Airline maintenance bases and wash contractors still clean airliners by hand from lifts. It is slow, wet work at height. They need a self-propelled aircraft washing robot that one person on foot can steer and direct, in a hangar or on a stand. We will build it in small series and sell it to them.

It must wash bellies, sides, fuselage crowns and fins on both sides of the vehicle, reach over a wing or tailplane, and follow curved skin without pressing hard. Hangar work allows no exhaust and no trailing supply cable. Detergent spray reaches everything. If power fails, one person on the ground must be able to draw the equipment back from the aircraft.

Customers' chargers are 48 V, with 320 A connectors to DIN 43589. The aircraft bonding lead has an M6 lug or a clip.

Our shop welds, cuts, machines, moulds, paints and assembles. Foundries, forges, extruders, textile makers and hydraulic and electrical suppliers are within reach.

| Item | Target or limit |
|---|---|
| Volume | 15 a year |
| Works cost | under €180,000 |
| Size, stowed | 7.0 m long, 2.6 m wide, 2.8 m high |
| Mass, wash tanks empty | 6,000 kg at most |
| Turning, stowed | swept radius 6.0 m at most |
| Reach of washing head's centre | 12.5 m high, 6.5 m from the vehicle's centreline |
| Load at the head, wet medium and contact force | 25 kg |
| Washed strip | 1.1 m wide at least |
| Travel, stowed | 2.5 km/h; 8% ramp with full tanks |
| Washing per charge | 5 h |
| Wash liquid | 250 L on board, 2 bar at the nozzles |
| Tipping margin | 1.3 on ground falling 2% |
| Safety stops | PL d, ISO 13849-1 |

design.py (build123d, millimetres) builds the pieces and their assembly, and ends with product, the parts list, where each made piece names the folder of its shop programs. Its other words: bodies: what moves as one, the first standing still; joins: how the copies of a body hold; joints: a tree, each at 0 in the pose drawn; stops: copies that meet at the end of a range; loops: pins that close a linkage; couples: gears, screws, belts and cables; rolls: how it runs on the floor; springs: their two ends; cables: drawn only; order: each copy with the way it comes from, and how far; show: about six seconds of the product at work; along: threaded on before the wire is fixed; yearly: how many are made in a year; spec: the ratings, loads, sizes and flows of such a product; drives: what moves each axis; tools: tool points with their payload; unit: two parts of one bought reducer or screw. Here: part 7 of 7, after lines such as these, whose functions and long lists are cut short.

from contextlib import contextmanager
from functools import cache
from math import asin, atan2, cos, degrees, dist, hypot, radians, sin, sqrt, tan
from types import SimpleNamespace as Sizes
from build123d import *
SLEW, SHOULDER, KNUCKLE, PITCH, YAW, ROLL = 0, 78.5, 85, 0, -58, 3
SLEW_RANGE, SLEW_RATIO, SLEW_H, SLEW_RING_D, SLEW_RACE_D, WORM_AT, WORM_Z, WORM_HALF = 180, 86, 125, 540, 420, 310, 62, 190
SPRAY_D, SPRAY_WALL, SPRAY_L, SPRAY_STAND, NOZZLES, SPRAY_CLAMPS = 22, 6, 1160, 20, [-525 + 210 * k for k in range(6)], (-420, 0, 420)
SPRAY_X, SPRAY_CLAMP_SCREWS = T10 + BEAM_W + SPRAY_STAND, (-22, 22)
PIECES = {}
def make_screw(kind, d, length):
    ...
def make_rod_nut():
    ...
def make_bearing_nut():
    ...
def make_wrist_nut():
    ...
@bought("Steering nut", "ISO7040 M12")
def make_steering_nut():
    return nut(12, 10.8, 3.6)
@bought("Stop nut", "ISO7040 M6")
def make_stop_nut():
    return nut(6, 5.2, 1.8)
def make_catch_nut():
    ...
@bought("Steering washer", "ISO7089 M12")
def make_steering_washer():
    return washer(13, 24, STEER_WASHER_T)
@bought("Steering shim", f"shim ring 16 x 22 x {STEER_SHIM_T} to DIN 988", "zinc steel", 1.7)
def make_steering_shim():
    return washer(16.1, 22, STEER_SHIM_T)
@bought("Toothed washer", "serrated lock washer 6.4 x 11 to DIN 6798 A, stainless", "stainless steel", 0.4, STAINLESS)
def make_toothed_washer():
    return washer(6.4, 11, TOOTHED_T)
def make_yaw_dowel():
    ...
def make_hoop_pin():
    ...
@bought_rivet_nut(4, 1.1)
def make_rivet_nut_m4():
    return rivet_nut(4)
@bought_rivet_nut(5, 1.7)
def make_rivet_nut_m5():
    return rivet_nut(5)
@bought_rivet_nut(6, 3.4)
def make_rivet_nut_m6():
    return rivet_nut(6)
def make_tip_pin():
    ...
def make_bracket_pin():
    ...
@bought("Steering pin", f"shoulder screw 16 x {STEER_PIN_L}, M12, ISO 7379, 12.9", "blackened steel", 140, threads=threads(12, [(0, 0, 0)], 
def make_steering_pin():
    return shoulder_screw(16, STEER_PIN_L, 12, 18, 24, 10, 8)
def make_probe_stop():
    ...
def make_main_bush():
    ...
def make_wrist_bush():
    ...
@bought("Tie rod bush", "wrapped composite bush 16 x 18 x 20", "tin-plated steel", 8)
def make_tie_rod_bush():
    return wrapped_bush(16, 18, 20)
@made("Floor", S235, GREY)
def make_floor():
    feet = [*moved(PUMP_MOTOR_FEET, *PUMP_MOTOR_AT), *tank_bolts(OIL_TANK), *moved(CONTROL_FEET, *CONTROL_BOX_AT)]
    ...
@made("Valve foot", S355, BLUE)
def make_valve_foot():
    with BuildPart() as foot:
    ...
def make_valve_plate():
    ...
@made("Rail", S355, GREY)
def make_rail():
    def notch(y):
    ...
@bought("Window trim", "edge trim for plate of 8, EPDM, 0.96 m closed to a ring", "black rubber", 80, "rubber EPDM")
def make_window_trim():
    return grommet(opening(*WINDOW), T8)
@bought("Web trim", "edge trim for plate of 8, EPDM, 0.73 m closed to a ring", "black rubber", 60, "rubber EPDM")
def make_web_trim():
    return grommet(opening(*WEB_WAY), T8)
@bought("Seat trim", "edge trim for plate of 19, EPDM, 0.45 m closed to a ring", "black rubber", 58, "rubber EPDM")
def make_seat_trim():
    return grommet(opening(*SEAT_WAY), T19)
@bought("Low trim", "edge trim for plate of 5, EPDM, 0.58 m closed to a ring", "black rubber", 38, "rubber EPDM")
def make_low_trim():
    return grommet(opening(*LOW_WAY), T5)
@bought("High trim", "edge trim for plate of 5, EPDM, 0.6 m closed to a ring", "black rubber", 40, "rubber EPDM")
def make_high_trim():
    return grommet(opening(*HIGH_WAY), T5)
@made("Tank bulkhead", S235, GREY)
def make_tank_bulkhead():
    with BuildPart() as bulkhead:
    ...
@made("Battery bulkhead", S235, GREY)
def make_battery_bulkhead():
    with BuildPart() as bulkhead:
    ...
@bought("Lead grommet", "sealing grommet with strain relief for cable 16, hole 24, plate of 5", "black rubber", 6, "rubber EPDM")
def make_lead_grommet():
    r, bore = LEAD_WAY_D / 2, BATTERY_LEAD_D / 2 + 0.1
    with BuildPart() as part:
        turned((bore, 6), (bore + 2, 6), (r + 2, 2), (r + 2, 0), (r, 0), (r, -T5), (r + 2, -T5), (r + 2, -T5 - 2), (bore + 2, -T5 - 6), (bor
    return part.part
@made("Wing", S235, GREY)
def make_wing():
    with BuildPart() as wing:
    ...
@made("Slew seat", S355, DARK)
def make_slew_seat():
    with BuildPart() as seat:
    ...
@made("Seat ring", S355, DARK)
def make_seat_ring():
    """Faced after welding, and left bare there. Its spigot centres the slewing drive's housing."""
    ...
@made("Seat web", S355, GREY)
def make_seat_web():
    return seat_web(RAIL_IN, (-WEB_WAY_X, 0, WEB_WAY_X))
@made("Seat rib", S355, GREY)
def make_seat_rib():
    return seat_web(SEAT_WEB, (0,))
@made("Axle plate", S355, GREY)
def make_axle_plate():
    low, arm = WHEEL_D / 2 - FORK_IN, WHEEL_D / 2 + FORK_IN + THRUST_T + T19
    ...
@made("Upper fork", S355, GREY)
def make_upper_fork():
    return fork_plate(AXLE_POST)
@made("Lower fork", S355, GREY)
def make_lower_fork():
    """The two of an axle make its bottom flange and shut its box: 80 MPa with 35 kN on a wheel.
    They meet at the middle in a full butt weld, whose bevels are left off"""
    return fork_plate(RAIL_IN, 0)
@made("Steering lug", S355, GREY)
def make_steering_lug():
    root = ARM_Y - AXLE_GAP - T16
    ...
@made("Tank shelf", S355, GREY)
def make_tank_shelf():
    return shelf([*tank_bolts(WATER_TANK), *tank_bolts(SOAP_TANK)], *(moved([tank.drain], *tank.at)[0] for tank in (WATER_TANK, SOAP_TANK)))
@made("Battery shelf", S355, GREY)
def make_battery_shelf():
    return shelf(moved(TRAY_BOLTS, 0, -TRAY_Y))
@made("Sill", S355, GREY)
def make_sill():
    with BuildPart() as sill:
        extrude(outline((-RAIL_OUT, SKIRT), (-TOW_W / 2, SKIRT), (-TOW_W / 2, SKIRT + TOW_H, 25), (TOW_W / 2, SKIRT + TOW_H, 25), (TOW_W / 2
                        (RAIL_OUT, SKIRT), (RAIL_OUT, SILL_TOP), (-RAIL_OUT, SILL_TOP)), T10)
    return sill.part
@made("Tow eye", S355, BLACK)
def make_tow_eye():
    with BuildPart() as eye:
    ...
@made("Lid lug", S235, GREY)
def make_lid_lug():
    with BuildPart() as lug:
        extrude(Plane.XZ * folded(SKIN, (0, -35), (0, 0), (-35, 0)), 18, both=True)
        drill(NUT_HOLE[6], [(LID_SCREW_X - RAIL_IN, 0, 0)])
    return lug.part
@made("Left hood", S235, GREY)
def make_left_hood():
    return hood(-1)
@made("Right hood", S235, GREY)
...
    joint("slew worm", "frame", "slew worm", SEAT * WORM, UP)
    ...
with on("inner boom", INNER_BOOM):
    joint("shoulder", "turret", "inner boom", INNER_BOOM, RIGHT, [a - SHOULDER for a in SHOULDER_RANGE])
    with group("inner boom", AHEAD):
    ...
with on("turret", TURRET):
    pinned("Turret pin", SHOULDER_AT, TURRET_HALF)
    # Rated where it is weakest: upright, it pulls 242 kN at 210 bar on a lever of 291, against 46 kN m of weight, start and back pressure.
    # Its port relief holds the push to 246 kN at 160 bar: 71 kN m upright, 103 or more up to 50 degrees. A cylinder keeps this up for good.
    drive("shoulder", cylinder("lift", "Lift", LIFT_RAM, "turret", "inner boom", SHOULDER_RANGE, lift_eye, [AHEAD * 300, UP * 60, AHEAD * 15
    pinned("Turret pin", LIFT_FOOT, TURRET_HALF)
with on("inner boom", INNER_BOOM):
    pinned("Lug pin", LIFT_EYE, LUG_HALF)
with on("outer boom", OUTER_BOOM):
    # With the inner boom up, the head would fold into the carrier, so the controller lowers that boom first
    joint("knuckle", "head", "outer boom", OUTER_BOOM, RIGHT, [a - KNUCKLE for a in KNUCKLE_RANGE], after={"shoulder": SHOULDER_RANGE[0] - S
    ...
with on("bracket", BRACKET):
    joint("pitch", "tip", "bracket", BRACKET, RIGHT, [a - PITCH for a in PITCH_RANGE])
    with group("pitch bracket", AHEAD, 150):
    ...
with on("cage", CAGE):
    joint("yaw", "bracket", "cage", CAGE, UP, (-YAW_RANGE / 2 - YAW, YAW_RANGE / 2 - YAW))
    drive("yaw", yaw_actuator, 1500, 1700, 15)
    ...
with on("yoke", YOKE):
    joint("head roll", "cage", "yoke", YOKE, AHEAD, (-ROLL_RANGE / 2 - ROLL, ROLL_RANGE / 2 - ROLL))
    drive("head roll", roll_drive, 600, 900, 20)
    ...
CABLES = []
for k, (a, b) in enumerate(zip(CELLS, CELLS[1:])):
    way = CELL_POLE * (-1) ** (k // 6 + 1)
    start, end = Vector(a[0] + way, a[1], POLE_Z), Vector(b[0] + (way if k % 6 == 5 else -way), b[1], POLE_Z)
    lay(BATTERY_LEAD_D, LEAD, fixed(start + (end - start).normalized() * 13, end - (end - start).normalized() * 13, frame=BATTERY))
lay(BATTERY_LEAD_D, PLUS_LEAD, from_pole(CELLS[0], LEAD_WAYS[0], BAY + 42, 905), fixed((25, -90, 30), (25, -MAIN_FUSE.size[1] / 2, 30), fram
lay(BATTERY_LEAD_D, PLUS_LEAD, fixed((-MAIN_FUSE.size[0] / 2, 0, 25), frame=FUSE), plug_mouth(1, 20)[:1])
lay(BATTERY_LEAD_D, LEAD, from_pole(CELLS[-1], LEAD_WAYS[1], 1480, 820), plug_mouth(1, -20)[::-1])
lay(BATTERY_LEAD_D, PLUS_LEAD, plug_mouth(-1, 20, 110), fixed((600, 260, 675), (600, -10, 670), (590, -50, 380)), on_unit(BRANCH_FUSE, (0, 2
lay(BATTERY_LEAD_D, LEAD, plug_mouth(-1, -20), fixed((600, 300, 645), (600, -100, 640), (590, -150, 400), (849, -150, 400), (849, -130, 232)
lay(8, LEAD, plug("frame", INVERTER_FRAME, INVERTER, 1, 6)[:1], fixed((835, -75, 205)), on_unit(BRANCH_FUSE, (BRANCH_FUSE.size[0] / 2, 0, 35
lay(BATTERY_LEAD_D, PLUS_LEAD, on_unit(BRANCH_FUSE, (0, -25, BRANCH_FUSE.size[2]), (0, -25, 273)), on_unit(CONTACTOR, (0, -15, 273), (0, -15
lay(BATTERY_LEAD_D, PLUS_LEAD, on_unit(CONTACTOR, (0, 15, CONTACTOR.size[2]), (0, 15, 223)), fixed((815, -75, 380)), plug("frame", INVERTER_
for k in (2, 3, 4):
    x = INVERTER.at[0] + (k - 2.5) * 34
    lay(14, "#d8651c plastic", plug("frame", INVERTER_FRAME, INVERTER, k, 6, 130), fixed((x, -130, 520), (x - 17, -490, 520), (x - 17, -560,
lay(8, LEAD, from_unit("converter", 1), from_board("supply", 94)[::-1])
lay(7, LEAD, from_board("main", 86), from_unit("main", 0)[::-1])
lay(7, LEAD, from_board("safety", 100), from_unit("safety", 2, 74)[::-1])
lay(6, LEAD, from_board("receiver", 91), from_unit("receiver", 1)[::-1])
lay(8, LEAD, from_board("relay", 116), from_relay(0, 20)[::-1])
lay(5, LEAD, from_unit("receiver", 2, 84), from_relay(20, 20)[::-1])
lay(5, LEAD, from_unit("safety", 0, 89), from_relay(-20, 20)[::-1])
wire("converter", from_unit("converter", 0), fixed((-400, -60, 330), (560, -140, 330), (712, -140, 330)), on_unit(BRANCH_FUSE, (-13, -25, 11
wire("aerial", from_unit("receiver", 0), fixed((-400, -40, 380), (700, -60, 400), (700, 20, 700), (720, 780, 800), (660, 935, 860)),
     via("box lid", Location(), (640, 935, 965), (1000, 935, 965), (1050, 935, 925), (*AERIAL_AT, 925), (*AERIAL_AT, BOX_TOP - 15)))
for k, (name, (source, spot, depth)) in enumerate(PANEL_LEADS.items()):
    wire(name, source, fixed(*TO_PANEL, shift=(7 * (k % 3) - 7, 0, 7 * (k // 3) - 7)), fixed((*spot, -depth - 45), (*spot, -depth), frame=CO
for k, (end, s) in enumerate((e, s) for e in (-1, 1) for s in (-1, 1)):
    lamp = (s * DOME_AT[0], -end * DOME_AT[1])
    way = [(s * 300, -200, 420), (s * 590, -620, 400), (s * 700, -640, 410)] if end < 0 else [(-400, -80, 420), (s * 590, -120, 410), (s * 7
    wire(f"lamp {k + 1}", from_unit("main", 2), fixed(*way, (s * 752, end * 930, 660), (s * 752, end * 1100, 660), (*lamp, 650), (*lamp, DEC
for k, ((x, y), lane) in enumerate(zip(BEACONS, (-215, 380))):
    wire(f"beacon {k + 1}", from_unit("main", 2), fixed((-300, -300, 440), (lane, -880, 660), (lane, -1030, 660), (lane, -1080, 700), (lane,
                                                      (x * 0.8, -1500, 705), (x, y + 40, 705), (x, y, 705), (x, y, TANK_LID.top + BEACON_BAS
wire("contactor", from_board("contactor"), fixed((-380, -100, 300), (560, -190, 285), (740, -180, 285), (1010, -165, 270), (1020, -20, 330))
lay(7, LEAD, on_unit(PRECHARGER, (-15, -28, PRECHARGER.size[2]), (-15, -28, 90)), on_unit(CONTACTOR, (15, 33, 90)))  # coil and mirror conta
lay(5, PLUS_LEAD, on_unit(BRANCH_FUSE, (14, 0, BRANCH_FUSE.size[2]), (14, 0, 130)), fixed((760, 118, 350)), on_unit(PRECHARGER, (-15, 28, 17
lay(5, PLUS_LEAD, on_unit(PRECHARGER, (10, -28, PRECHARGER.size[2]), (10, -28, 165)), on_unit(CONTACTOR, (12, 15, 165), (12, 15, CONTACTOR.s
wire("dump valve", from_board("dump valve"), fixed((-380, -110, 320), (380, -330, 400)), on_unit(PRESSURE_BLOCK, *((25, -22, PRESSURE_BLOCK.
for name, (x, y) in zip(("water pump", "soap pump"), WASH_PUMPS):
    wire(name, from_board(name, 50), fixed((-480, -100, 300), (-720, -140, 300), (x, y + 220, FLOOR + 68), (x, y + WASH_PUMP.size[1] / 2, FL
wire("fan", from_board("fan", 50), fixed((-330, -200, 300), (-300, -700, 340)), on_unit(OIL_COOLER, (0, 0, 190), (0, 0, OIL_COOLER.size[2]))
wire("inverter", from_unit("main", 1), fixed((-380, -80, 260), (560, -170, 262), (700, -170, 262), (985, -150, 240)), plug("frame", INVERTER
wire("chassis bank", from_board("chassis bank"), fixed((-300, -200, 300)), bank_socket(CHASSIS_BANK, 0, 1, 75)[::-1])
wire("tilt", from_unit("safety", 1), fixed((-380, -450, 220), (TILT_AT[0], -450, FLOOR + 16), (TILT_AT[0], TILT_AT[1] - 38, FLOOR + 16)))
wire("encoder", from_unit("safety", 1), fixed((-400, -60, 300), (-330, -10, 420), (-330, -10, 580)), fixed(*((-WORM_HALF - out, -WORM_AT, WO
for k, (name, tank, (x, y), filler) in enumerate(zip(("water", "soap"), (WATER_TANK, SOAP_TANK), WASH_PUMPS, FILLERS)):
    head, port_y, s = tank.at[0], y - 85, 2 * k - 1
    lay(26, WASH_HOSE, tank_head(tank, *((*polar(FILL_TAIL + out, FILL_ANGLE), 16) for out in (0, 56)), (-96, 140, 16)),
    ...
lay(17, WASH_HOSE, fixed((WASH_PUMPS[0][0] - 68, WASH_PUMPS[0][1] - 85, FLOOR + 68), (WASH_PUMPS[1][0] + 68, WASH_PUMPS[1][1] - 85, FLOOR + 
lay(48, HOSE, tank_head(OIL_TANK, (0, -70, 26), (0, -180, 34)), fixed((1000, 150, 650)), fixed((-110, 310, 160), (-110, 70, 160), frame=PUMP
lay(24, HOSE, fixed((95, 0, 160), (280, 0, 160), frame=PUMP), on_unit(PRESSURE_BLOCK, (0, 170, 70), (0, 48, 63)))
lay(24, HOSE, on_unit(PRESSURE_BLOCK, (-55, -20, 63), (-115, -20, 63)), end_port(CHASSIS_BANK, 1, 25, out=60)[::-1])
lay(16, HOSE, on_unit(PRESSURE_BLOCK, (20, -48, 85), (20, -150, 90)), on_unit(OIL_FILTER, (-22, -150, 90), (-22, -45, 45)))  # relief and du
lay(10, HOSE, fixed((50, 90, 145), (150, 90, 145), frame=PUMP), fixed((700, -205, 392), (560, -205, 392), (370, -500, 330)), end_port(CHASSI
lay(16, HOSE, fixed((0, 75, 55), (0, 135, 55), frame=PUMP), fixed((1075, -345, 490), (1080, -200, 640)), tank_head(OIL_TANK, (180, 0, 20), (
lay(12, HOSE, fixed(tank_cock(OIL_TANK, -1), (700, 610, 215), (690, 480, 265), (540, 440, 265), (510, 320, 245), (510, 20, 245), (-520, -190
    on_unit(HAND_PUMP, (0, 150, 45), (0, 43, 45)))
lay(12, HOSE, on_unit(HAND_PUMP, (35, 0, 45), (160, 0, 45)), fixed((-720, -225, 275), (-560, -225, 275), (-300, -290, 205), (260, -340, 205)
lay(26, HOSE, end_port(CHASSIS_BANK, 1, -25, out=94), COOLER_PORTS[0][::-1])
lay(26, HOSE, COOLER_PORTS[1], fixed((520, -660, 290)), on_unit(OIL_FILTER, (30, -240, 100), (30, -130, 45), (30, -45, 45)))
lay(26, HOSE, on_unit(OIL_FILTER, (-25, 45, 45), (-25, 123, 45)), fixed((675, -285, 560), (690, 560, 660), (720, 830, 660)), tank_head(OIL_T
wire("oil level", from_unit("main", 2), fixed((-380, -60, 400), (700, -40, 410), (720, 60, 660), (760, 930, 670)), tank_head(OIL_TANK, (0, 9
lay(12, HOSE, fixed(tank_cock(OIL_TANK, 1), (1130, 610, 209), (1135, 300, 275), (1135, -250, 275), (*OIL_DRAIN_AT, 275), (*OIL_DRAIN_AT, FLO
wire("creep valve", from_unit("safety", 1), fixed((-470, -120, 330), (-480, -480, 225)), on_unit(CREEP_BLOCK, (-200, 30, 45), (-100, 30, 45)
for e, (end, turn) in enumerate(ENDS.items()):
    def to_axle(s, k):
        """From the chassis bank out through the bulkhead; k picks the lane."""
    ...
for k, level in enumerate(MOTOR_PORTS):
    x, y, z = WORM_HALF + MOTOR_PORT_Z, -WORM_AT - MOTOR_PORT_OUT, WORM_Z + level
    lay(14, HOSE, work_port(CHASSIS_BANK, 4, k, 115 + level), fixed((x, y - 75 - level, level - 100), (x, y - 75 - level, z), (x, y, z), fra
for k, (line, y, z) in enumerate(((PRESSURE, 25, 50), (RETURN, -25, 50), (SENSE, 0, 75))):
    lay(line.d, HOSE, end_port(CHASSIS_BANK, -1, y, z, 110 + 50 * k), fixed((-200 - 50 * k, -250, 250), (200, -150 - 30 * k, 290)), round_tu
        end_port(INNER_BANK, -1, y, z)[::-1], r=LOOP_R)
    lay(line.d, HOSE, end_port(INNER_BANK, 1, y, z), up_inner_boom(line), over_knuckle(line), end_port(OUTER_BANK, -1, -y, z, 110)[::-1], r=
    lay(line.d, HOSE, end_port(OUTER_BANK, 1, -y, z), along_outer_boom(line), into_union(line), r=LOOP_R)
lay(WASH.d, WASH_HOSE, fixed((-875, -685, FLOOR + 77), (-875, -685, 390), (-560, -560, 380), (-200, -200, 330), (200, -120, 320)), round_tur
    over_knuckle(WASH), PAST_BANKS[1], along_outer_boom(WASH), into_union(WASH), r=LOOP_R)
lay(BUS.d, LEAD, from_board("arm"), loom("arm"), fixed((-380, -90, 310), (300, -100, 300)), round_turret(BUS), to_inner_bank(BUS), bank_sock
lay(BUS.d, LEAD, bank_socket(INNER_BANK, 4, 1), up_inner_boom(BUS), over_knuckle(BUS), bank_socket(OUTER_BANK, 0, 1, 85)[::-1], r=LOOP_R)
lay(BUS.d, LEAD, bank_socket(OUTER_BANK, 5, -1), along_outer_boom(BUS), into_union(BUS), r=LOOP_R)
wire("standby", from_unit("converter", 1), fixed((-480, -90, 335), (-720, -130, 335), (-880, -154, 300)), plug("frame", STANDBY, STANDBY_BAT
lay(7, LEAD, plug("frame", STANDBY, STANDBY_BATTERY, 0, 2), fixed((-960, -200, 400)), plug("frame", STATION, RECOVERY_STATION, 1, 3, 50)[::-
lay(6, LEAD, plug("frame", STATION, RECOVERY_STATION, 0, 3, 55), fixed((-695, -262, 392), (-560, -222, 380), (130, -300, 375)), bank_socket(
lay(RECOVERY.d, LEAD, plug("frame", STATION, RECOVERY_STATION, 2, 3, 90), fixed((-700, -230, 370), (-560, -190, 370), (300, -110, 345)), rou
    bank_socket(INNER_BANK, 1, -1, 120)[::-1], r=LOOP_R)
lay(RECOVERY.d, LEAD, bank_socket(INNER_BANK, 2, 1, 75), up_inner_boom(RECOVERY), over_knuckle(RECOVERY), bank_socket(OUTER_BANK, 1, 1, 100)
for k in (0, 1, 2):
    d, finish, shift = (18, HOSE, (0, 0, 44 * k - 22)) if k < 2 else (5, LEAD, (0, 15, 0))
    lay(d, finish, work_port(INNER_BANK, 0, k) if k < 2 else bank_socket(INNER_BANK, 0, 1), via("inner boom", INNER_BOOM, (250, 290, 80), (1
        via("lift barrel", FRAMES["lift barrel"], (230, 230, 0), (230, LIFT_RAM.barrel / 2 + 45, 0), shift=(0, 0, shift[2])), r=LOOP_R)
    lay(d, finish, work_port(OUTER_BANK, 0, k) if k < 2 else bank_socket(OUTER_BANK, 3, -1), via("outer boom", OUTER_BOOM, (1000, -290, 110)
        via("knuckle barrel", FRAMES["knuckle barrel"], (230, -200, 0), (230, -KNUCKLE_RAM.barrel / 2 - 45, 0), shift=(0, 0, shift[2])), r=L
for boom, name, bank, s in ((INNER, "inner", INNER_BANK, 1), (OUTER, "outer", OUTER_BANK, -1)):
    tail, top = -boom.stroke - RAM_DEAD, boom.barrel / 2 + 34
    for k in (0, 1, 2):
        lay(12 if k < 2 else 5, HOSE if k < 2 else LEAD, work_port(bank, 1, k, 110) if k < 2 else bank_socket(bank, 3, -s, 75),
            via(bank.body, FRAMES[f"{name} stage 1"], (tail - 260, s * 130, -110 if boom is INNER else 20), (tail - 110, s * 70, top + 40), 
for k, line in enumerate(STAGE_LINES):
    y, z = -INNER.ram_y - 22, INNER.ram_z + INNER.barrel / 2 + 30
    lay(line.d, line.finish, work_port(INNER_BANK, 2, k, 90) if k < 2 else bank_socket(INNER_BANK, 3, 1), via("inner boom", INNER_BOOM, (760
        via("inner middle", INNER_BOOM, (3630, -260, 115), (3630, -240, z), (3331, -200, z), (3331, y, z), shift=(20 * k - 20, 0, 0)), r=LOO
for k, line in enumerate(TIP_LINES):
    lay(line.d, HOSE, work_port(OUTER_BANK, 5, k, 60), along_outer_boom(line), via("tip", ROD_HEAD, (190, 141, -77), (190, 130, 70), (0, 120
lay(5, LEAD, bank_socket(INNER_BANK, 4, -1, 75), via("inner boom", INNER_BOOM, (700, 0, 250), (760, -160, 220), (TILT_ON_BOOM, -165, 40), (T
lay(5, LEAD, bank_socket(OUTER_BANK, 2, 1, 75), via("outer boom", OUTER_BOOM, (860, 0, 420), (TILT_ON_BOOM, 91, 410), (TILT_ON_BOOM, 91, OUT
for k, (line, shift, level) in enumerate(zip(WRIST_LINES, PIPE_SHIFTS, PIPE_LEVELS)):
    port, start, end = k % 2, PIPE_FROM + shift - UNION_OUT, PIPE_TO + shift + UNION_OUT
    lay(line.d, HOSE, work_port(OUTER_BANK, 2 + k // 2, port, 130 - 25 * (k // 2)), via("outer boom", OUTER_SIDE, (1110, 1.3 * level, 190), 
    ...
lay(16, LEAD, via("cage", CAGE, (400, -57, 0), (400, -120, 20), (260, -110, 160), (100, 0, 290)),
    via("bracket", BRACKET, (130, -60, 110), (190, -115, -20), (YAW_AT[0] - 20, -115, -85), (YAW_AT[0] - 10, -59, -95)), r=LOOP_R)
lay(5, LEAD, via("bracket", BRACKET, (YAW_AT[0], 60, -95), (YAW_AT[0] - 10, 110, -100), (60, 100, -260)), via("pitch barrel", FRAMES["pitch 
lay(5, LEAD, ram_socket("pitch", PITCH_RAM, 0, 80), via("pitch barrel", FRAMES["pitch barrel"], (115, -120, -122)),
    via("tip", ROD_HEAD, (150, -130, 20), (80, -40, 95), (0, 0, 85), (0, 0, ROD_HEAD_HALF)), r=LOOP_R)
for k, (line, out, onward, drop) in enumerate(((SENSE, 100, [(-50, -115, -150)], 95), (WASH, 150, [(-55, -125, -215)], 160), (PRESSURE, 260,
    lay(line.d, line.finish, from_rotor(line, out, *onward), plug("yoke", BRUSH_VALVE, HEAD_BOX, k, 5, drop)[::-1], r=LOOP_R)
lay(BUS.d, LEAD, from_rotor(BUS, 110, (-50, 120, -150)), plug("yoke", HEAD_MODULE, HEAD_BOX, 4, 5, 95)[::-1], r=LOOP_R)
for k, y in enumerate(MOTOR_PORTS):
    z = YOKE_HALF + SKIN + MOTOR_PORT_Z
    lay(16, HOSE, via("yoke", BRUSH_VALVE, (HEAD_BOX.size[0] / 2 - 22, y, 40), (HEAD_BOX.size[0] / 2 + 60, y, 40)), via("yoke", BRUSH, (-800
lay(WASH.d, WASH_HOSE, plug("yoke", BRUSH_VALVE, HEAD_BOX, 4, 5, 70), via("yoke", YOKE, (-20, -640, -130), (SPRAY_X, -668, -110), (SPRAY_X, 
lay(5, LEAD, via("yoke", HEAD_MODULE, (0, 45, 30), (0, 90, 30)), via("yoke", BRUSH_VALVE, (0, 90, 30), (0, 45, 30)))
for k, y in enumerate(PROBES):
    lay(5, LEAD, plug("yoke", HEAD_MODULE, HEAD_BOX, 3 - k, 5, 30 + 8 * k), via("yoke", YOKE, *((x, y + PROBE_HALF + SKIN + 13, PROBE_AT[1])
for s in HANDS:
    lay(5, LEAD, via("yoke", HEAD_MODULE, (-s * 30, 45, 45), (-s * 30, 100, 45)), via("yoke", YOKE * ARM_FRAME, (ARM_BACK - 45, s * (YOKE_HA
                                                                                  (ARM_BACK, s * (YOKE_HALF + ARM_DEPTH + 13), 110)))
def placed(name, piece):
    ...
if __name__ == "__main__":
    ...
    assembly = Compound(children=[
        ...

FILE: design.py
        *placed("Slew motor", make_slew_motor()),  # Slew motor
        *placed("Slew worm", make_slew_worm()),  # Slew worm
        *placed("Slew encoder", make_slew_encoder()),  # Slew encoder
        *placed("Slew chain", make_slew_chain()),  # Slew chain
        *placed("Short hatch", make_short_hatch()),  # Short hatch
        *placed("Paddle latch", make_paddle_latch()),  # Paddle latch
        *placed("Latch bolt", make_latch_bolt()),  # Latch bolt
        *placed("Hinge leaf", make_hinge_leaf()),  # Hinge leaf
        *placed("Hinge wing", make_hinge_wing()),  # Hinge wing
        *placed("Long hatch", make_long_hatch()),  # Long hatch
        *placed("Short door", make_short_door()),  # Short door
        *placed("Long door", make_long_door()),  # Long door
        *placed("Centre cover", make_centre_cover()),  # Centre cover
        *placed("Tank lid", make_tank_lid()),  # Tank lid
        *placed("Beacon base", make_beacon_base()),  # Beacon base
        *placed("Beacon", make_beacon()),  # Beacon
        *placed("Battery lid", make_battery_lid()),  # Battery lid
        *placed("Lid rib", make_lid_rib()),  # Lid rib
        *placed("Lid knob", make_lid_knob()),  # Lid knob
        *placed("Box lid", make_box_lid()),  # Box lid
        *placed("Lid seal", make_lid_seal()),  # Lid seal
        *placed("Aerial", make_aerial()),  # Aerial
        *placed("Lid pull", make_lid_pull()),  # Lid pull
        *placed("Catch plate", make_catch_plate()),  # Catch plate
        *placed("Catch nut", make_catch_nut()),  # Catch nut
        *placed("Toggle latch", make_toggle_latch()),  # Toggle latch
        *placed("Toggle lever", make_toggle_lever()),  # Toggle lever
        *placed("Turret base", make_turret_base()),  # Turret base
        *placed("Turret cheek", make_turret_cheek()),  # Turret cheek
        *placed("Turret back", make_turret_back()),  # Turret back
        *placed("Pin boss", make_pin_boss()),  # Pin boss
        *placed("Turret lug", make_turret_lug()),  # Turret lug
        *placed("Slew tray", make_slew_tray()),  # Slew tray
        *placed("Hose arm", make_hose_arm()),  # Hose arm
        *placed("Slew chain lead", make_slew_chain_lead()),  # Slew chain lead
        *placed("Inner base section", make_inner_base_section()),  # Inner base section
        *placed("Inner base collar", make_inner_base_collar()),  # Inner base collar
        *placed("Inner barrel rest", make_inner_barrel_rest()),  # Inner barrel rest
        *placed("Root cheek", make_root_cheek()),  # Root cheek
        *placed("Root cap", make_root_cap()),  # Root cap
        *placed("Bush boss", make_bush_boss()),  # Bush boss
        *placed("Inner saddle", make_inner_saddle()),  # Inner saddle
        *placed("Saddle cheek", make_saddle_cheek()),  # Saddle cheek
        *placed("Lift lug", make_lift_lug()),  # Lift lug
        *placed("Guide foot", make_guide_foot()),  # Guide foot
        *placed("Guide rail", make_guide_rail()),  # Guide rail
        *placed("Main bush", make_main_bush()),  # Main bush
        *placed("Inner middle section", make_inner_middle_section()),  # Inner middle section
        *placed("Inner middle collar", make_inner_middle_collar()),  # Inner middle collar
        *placed("Deep guide foot", make_deep_guide_foot()),  # Deep guide foot
        *placed("Chain driver", make_chain_driver()),  # Chain driver
        *placed("Inner end section", make_inner_end_section()),  # Inner end section
        *placed("Inner end plate", make_inner_end_plate()),  # Inner end plate
        *placed("Head cheek", make_head_cheek()),  # Head cheek
        *placed("Head web", make_head_web()),  # Head web
        *placed("Head back", make_head_back()),  # Head back
        *placed("Hand cover", make_hand_cover()),  # Hand cover
        *placed("Tail pad", make_tail_pad()),  # Tail pad
        *placed("Hose holder", make_hose_holder()),  # Hose holder
        *placed("Mouth pad", make_mouth_pad()),  # Mouth pad
        *placed("Pad insert", make_pad_insert()),  # Pad insert
        *placed("Pad shim", make_pad_shim()),  # Pad shim
        *placed("Inner barrel", make_inner_barrel()),  # Inner barrel
        *placed("Inner rod", make_inner_rod()),  # Inner rod
        *placed("Rod nut", make_rod_nut()),  # Rod nut
        *placed("Boom cover", make_boom_cover()),  # Boom cover
        *placed("Short tray", make_short_tray()),  # Short tray
        *placed("Guide strap", make_guide_strap()),  # Guide strap
        *placed("Guide tie", make_guide_tie()),  # Guide tie
        *placed("Short chain loop", make_short_chain_loop()),  # Short chain loop
        *placed("Short chain lead", make_short_chain_lead()),  # Short chain lead
        *placed("Long tray", make_long_tray()),  # Long tray
        *placed("Guide shoe", make_guide_shoe()),  # Guide shoe
        *placed("Long chain loop", make_long_chain_loop()),  # Long chain loop
        *placed("Long chain lead", make_long_chain_lead()),  # Long chain lead
        *placed("Turret pin", make_turret_pin()),  # Turret pin
        *placed("Keeper", make_keeper()),  # Keeper
        *placed("Lift barrel", make_lift_barrel()),  # Lift barrel
        *placed("Lift rod", make_lift_rod()),  # Lift rod
        *placed("Lug pin", make_lug_pin()),  # Lug pin
        *placed("Outer base section", make_outer_base_section()),  # Outer base section
        *placed("Outer base collar", make_outer_base_collar()),  # Outer base collar
        *placed("Outer barrel rest", make_outer_barrel_rest()),  # Outer barrel rest
        *placed("Outer doubler", make_outer_doubler()),  # Outer doubler
        *placed("Outer cheek", make_outer_cheek()),  # Outer cheek
        *placed("Outer back", make_outer_back()),  # Outer back
        *placed("Outer saddle", make_outer_saddle()),  # Outer saddle
        *placed("Knuckle lug", make_knuckle_lug()),  # Knuckle lug
        *placed("Valve plate", make_valve_plate()),  # Valve plate
        *placed("Outer middle section", make_outer_middle_section()),  # Outer middle section
        *placed("Outer middle collar", make_outer_middle_collar()),  # Outer middle collar
        *placed("Outer end section", make_outer_end_section()),  # Outer end section
        *placed("Outer end plate", make_outer_end_plate()),  # Outer end plate
        *placed("Tip cheek", make_tip_cheek()),  # Tip cheek
        *placed("Tip top", make_tip_top()),  # Tip top
        *placed("Outer barrel", make_outer_barrel()),  # Outer barrel
        *placed("Outer rod", make_outer_rod()),  # Outer rod
        *placed("Tip barrel", make_tip_barrel()),  # Tip barrel
        *placed("Tip rod", make_tip_rod()),  # Tip rod
        *placed("Chain trough", make_chain_trough()),  # Chain trough
        *placed("Trough bracket", make_trough_bracket()),  # Trough bracket
        *placed("Long valve bank", make_long_valve_bank()),  # Long valve bank
        *placed("Pipe clamp", make_pipe_clamp()),  # Pipe clamp
        *placed("Oil pipe", make_oil_pipe()),  # Oil pipe
        *placed("Pipe union", make_pipe_union()),  # Pipe union
        *placed("Head pin", make_head_pin()),  # Head pin
        *placed("Link web", make_link_web()),  # Link web
        *placed("Short link", make_short_link()),  # Short link
        *placed("Knuckle barrel", make_knuckle_barrel()),  # Knuckle barrel
        *placed("Knuckle rod", make_knuckle_rod()),  # Knuckle rod
        *placed("Long link", make_long_link()),  # Long link
        *placed("Bracket face", make_bracket_face()),  # Bracket face
        *placed("Bracket cheek", make_bracket_cheek()),  # Bracket cheek
        *placed("Pivot tube", make_pivot_tube()),  # Pivot tube
        *placed("Wrist bush", make_wrist_bush()),  # Wrist bush
        *placed("Tip pin", make_tip_pin()),  # Tip pin
        *placed("Wrist nut", make_wrist_nut()),  # Wrist nut
        *placed("Pitch barrel", make_pitch_barrel()),  # Pitch barrel
        *placed("Pitch rod", make_pitch_rod()),  # Pitch rod
        *placed("Bracket pin", make_bracket_pin()),  # Bracket pin
        *placed("Yaw housing", make_yaw_housing()),  # Yaw housing
        *placed("Yaw shaft", make_yaw_shaft()),  # Yaw shaft
        *placed("Cage end", make_cage_end()),  # Cage end
        *placed("Cage plate", make_cage_plate()),  # Cage plate
        *placed("Cage side", make_cage_side()),  # Cage side
        *placed("Yaw shim", make_yaw_shim()),  # Yaw shim
        *placed("Yaw dowel", make_yaw_dowel()),  # Yaw dowel
        *placed("Roll drive", make_roll_drive()),  # Roll drive
        *placed("Roll flange", make_roll_flange()),  # Roll flange
        *placed("Yoke beam", make_yoke_beam()),  # Yoke beam
        *placed("Yoke flange", make_yoke_flange()),  # Yoke flange
        *placed("Beam end", make_beam_end()),  # Beam end
        *placed("Head module", make_head_module()),  # Head module
        *placed("Brush valve", make_brush_valve()),  # Brush valve
        *placed("Spray bar", make_spray_bar()),  # Spray bar
        *placed("Bar clamp", make_bar_clamp()),  # Bar clamp
        *placed("Nozzle", make_nozzle()),  # Nozzle
        *placed("Bar cap", make_bar_cap()),  # Bar cap
        *placed("Bar inlet", make_bar_inlet()),  # Bar inlet
        *placed("Motor arm", make_motor_arm()),  # Motor arm
        *placed("Brush motor", make_brush_motor()),  # Brush motor
        *placed("Motor shaft", make_motor_shaft()),  # Motor shaft
        *placed("Brush core", make_brush_core()),  # Brush core
        *placed("Brush hub", make_brush_hub()),  # Brush hub
        *placed("Drive hub", make_drive_hub()),  # Drive hub
        *placed("Brush backing", make_brush_backing()),  # Brush backing
        *placed("Brush flap", make_brush_flap()),  # Brush flap
        *placed("Cloth band", make_cloth_band()),  # Cloth band
        *placed("Bearing arm", make_bearing_arm()),  # Bearing arm
        *placed("Bearing housing", make_bearing_housing()),  # Bearing housing
        *placed("Bearing outer ring", make_bearing_outer_ring()),  # Bearing outer ring
        *placed("Bearing inner ring", make_bearing_inner_ring()),  # Bearing inner ring
        *placed("Bearing nut", make_bearing_nut()),  # Bearing nut
        *placed("Stub axle", make_stub_axle()),  # Stub axle
        *placed("Side bumper", make_side_bumper()),  # Side bumper
        *placed("Probe bracket", make_probe_bracket()),  # Probe bracket
        *placed("Probe cheek", make_probe_cheek()),  # Probe cheek
        *placed("Probe bush", make_probe_bush()),  # Probe bush
        *placed("Probe spring", make_probe_spring()),  # Probe spring
        *placed("Probe rocker", make_probe_rocker()),  # Probe rocker
        *placed("Probe axle", make_probe_axle()),  # Probe axle
        *placed("Probe magnet", make_probe_magnet()),  # Probe magnet
        *placed("Probe hoop", make_probe_hoop()),  # Probe hoop
        *placed("Hoop plug", make_hoop_plug()),  # Hoop plug
        *placed("Hoop cap", make_hoop_cap()),  # Hoop cap
        *placed("Hoop pin", make_hoop_pin()),  # Hoop pin
        *placed("Probe stop", make_probe_stop()),  # Probe stop
        *placed("Probe sensor", make_probe_sensor()),  # Probe sensor
        *placed("Button screw M3x6", make_screw("button", 3, 6)),  # Button screw M3x6
        *placed("Button screw M4x10", make_screw("button", 4, 10)),  # Button screw M4x10
        *placed("Button screw M4x12", make_screw("button", 4, 12)),  # Button screw M4x12
        *placed("Button screw M4x16", make_screw("button", 4, 16)),  # Button screw M4x16
        *placed("Button screw M5x10", make_screw("button", 5, 10)),  # Button screw M5x10
        *placed("Button screw M5x12", make_screw("button", 5, 12)),  # Button screw M5x12
        *placed("Button screw M5x16", make_screw("button", 5, 16)),  # Button screw M5x16
        *placed("Button screw M5x20", make_screw("button", 5, 20)),  # Button screw M5x20
        *placed("Button screw M6x10", make_screw("button", 6, 10)),  # Button screw M6x10
        *placed("Button screw M6x12", make_screw("button", 6, 12)),  # Button screw M6x12
        *placed("Button screw M6x16", make_screw("button", 6, 16)),  # Button screw M6x16
        *placed("Button screw M6x20", make_screw("button", 6, 20)),  # Button screw M6x20
        *placed("Button screw M6x8", make_screw("button", 6, 8)),  # Button screw M6x8
        *placed("Hex bolt M10x25", make_screw("hex", 10, 25)),  # Hex bolt M10x25
        *placed("Hex bolt M10x35", make_screw("hex", 10, 35)),  # Hex bolt M10x35
        *placed("Hex bolt M12x20", make_screw("hex", 12, 20)),  # Hex bolt M12x20
        *placed("Hex bolt M12x35", make_screw("hex", 12, 35)),  # Hex bolt M12x35
        *placed("Hex bolt M14x35", make_screw("hex", 14, 35)),  # Hex bolt M14x35
        *placed("Hex bolt M16x30", make_screw("hex", 16, 30)),  # Hex bolt M16x30
        *placed("Hex bolt M16x50", make_screw("hex", 16, 50)),  # Hex bolt M16x50
        *placed("Hex bolt M6x12", make_screw("hex", 6, 12)),  # Hex bolt M6x12
        *placed("Hex bolt M6x20", make_screw("hex", 6, 20)),  # Hex bolt M6x20
        *placed("Hex bolt M6x25", make_screw("hex", 6, 25)),  # Hex bolt M6x25
        *placed("Hex bolt M8x12", make_screw("hex", 8, 12)),  # Hex bolt M8x12
        *placed("Hex bolt M8x20", make_screw("hex", 8, 20)),  # Hex bolt M8x20
        *placed("Hex bolt M8x25", make_screw("hex", 8, 25)),  # Hex bolt M8x25
        *placed("Set screw M6x10", make_screw("set", 6, 10)),  # Set screw M6x10
        *placed("Set screw M8x12", make_screw("set", 8, 12)),  # Set screw M8x12
        *placed("Socket screw M16x140", make_screw("socket", 16, 140)),  # Socket screw M16x140
        *placed("Socket screw M3x8", make_screw("socket", 3, 8)),  # Socket screw M3x8
        *placed("Socket screw M5x10", make_screw("socket", 5, 10)),  # Socket screw M5x10
        *placed("Socket screw M5x16", make_screw("socket", 5, 16)),  # Socket screw M5x16
        *placed("Socket screw M5x20", make_screw("socket", 5, 20)),  # Socket screw M5x20
        *placed("Socket screw M5x40", make_screw("socket", 5, 40)),  # Socket screw M5x40
        *placed("Socket screw M5x8", make_screw("socket", 5, 8)),  # Socket screw M5x8
        *placed("Socket screw M6x10", make_screw("socket", 6, 10)),  # Socket screw M6x10
        *placed("Socket screw M6x12", make_screw("socket", 6, 12)),  # Socket screw M6x12
        *placed("Socket screw M6x20", make_screw("socket", 6, 20)),  # Socket screw M6x20
        *placed("Socket screw M6x30", make_screw("socket", 6, 30)),  # Socket screw M6x30
        *placed("Socket screw M6x8", make_screw("socket", 6, 8)),  # Socket screw M6x8
        *placed("Socket screw M8x20", make_screw("socket", 8, 20)),  # Socket screw M8x20
        *placed("Socket screw M8x25", make_screw("socket", 8, 25)),  # Socket screw M8x25
    ])

product = {
    "name": "Aircraft washing robot",
    "yearly": 15,
    "pieces": PIECES,
    "bodies": BODIES,
    "joins": JOINS,
    "joints": JOINTS,
    "loops": LOOPS,
    "stops": STOPS,
    "springs": SPRINGS,
    "couples": [{"follows": "slew worm", "drive": "slew", "ratio": SLEW_RATIO, "between": [slew_drive[3], slew_drive[1]], "unit": True}],
    "drives": DRIVES,
    "rolls": {"along": [0, 1, 0], "wheels": WHEELS},
    "tools": [{"on": "Brush core-1", "at": point(BRUSH, 0, 0, 0), "payload_kg": 25}],
    "cables": CABLES,
    "order": ORDER,
    "show": [
        {"move": {"slew": -75, "shoulder": 6, "knuckle": 15, "yaw": -YAW, "brush": 360}, "seconds": 1.5},
        {"move": {"inner stage 1": 1100, "inner stage 2": 1100, "outer stage 1": 400, "outer stage 2": 400, "pitch": -20, "head roll": 30, "brush": 1080}, "seconds": 1.5},
        {"move": {"roll": 550, "probe 1": 22, "probe 2": 22, "probe 3": 22, "brush": 1800}, "seconds": 2},
        {"move": {"knuckle": -10, "shoulder": 10, "pitch": 20, "head roll": -ROLL, "tank steer": 20, "battery steer": -20, "brush": 2520}, "seconds": 1.5},
    ],
    "spec": {"grams": 5350000,  # an estimate, with empty wash tanks
             "volts": 48,
             "flows": [{"of": "water", "bar": 2, "bore": 2, "in": point(YOKE, SPRAY_X, -SPRAY_L / 2 - 30, 0), "out": point(YOKE, SPRAY_X + SPRAY_D / 2 + 15, NOZZLES[-1], 0)}]},
}
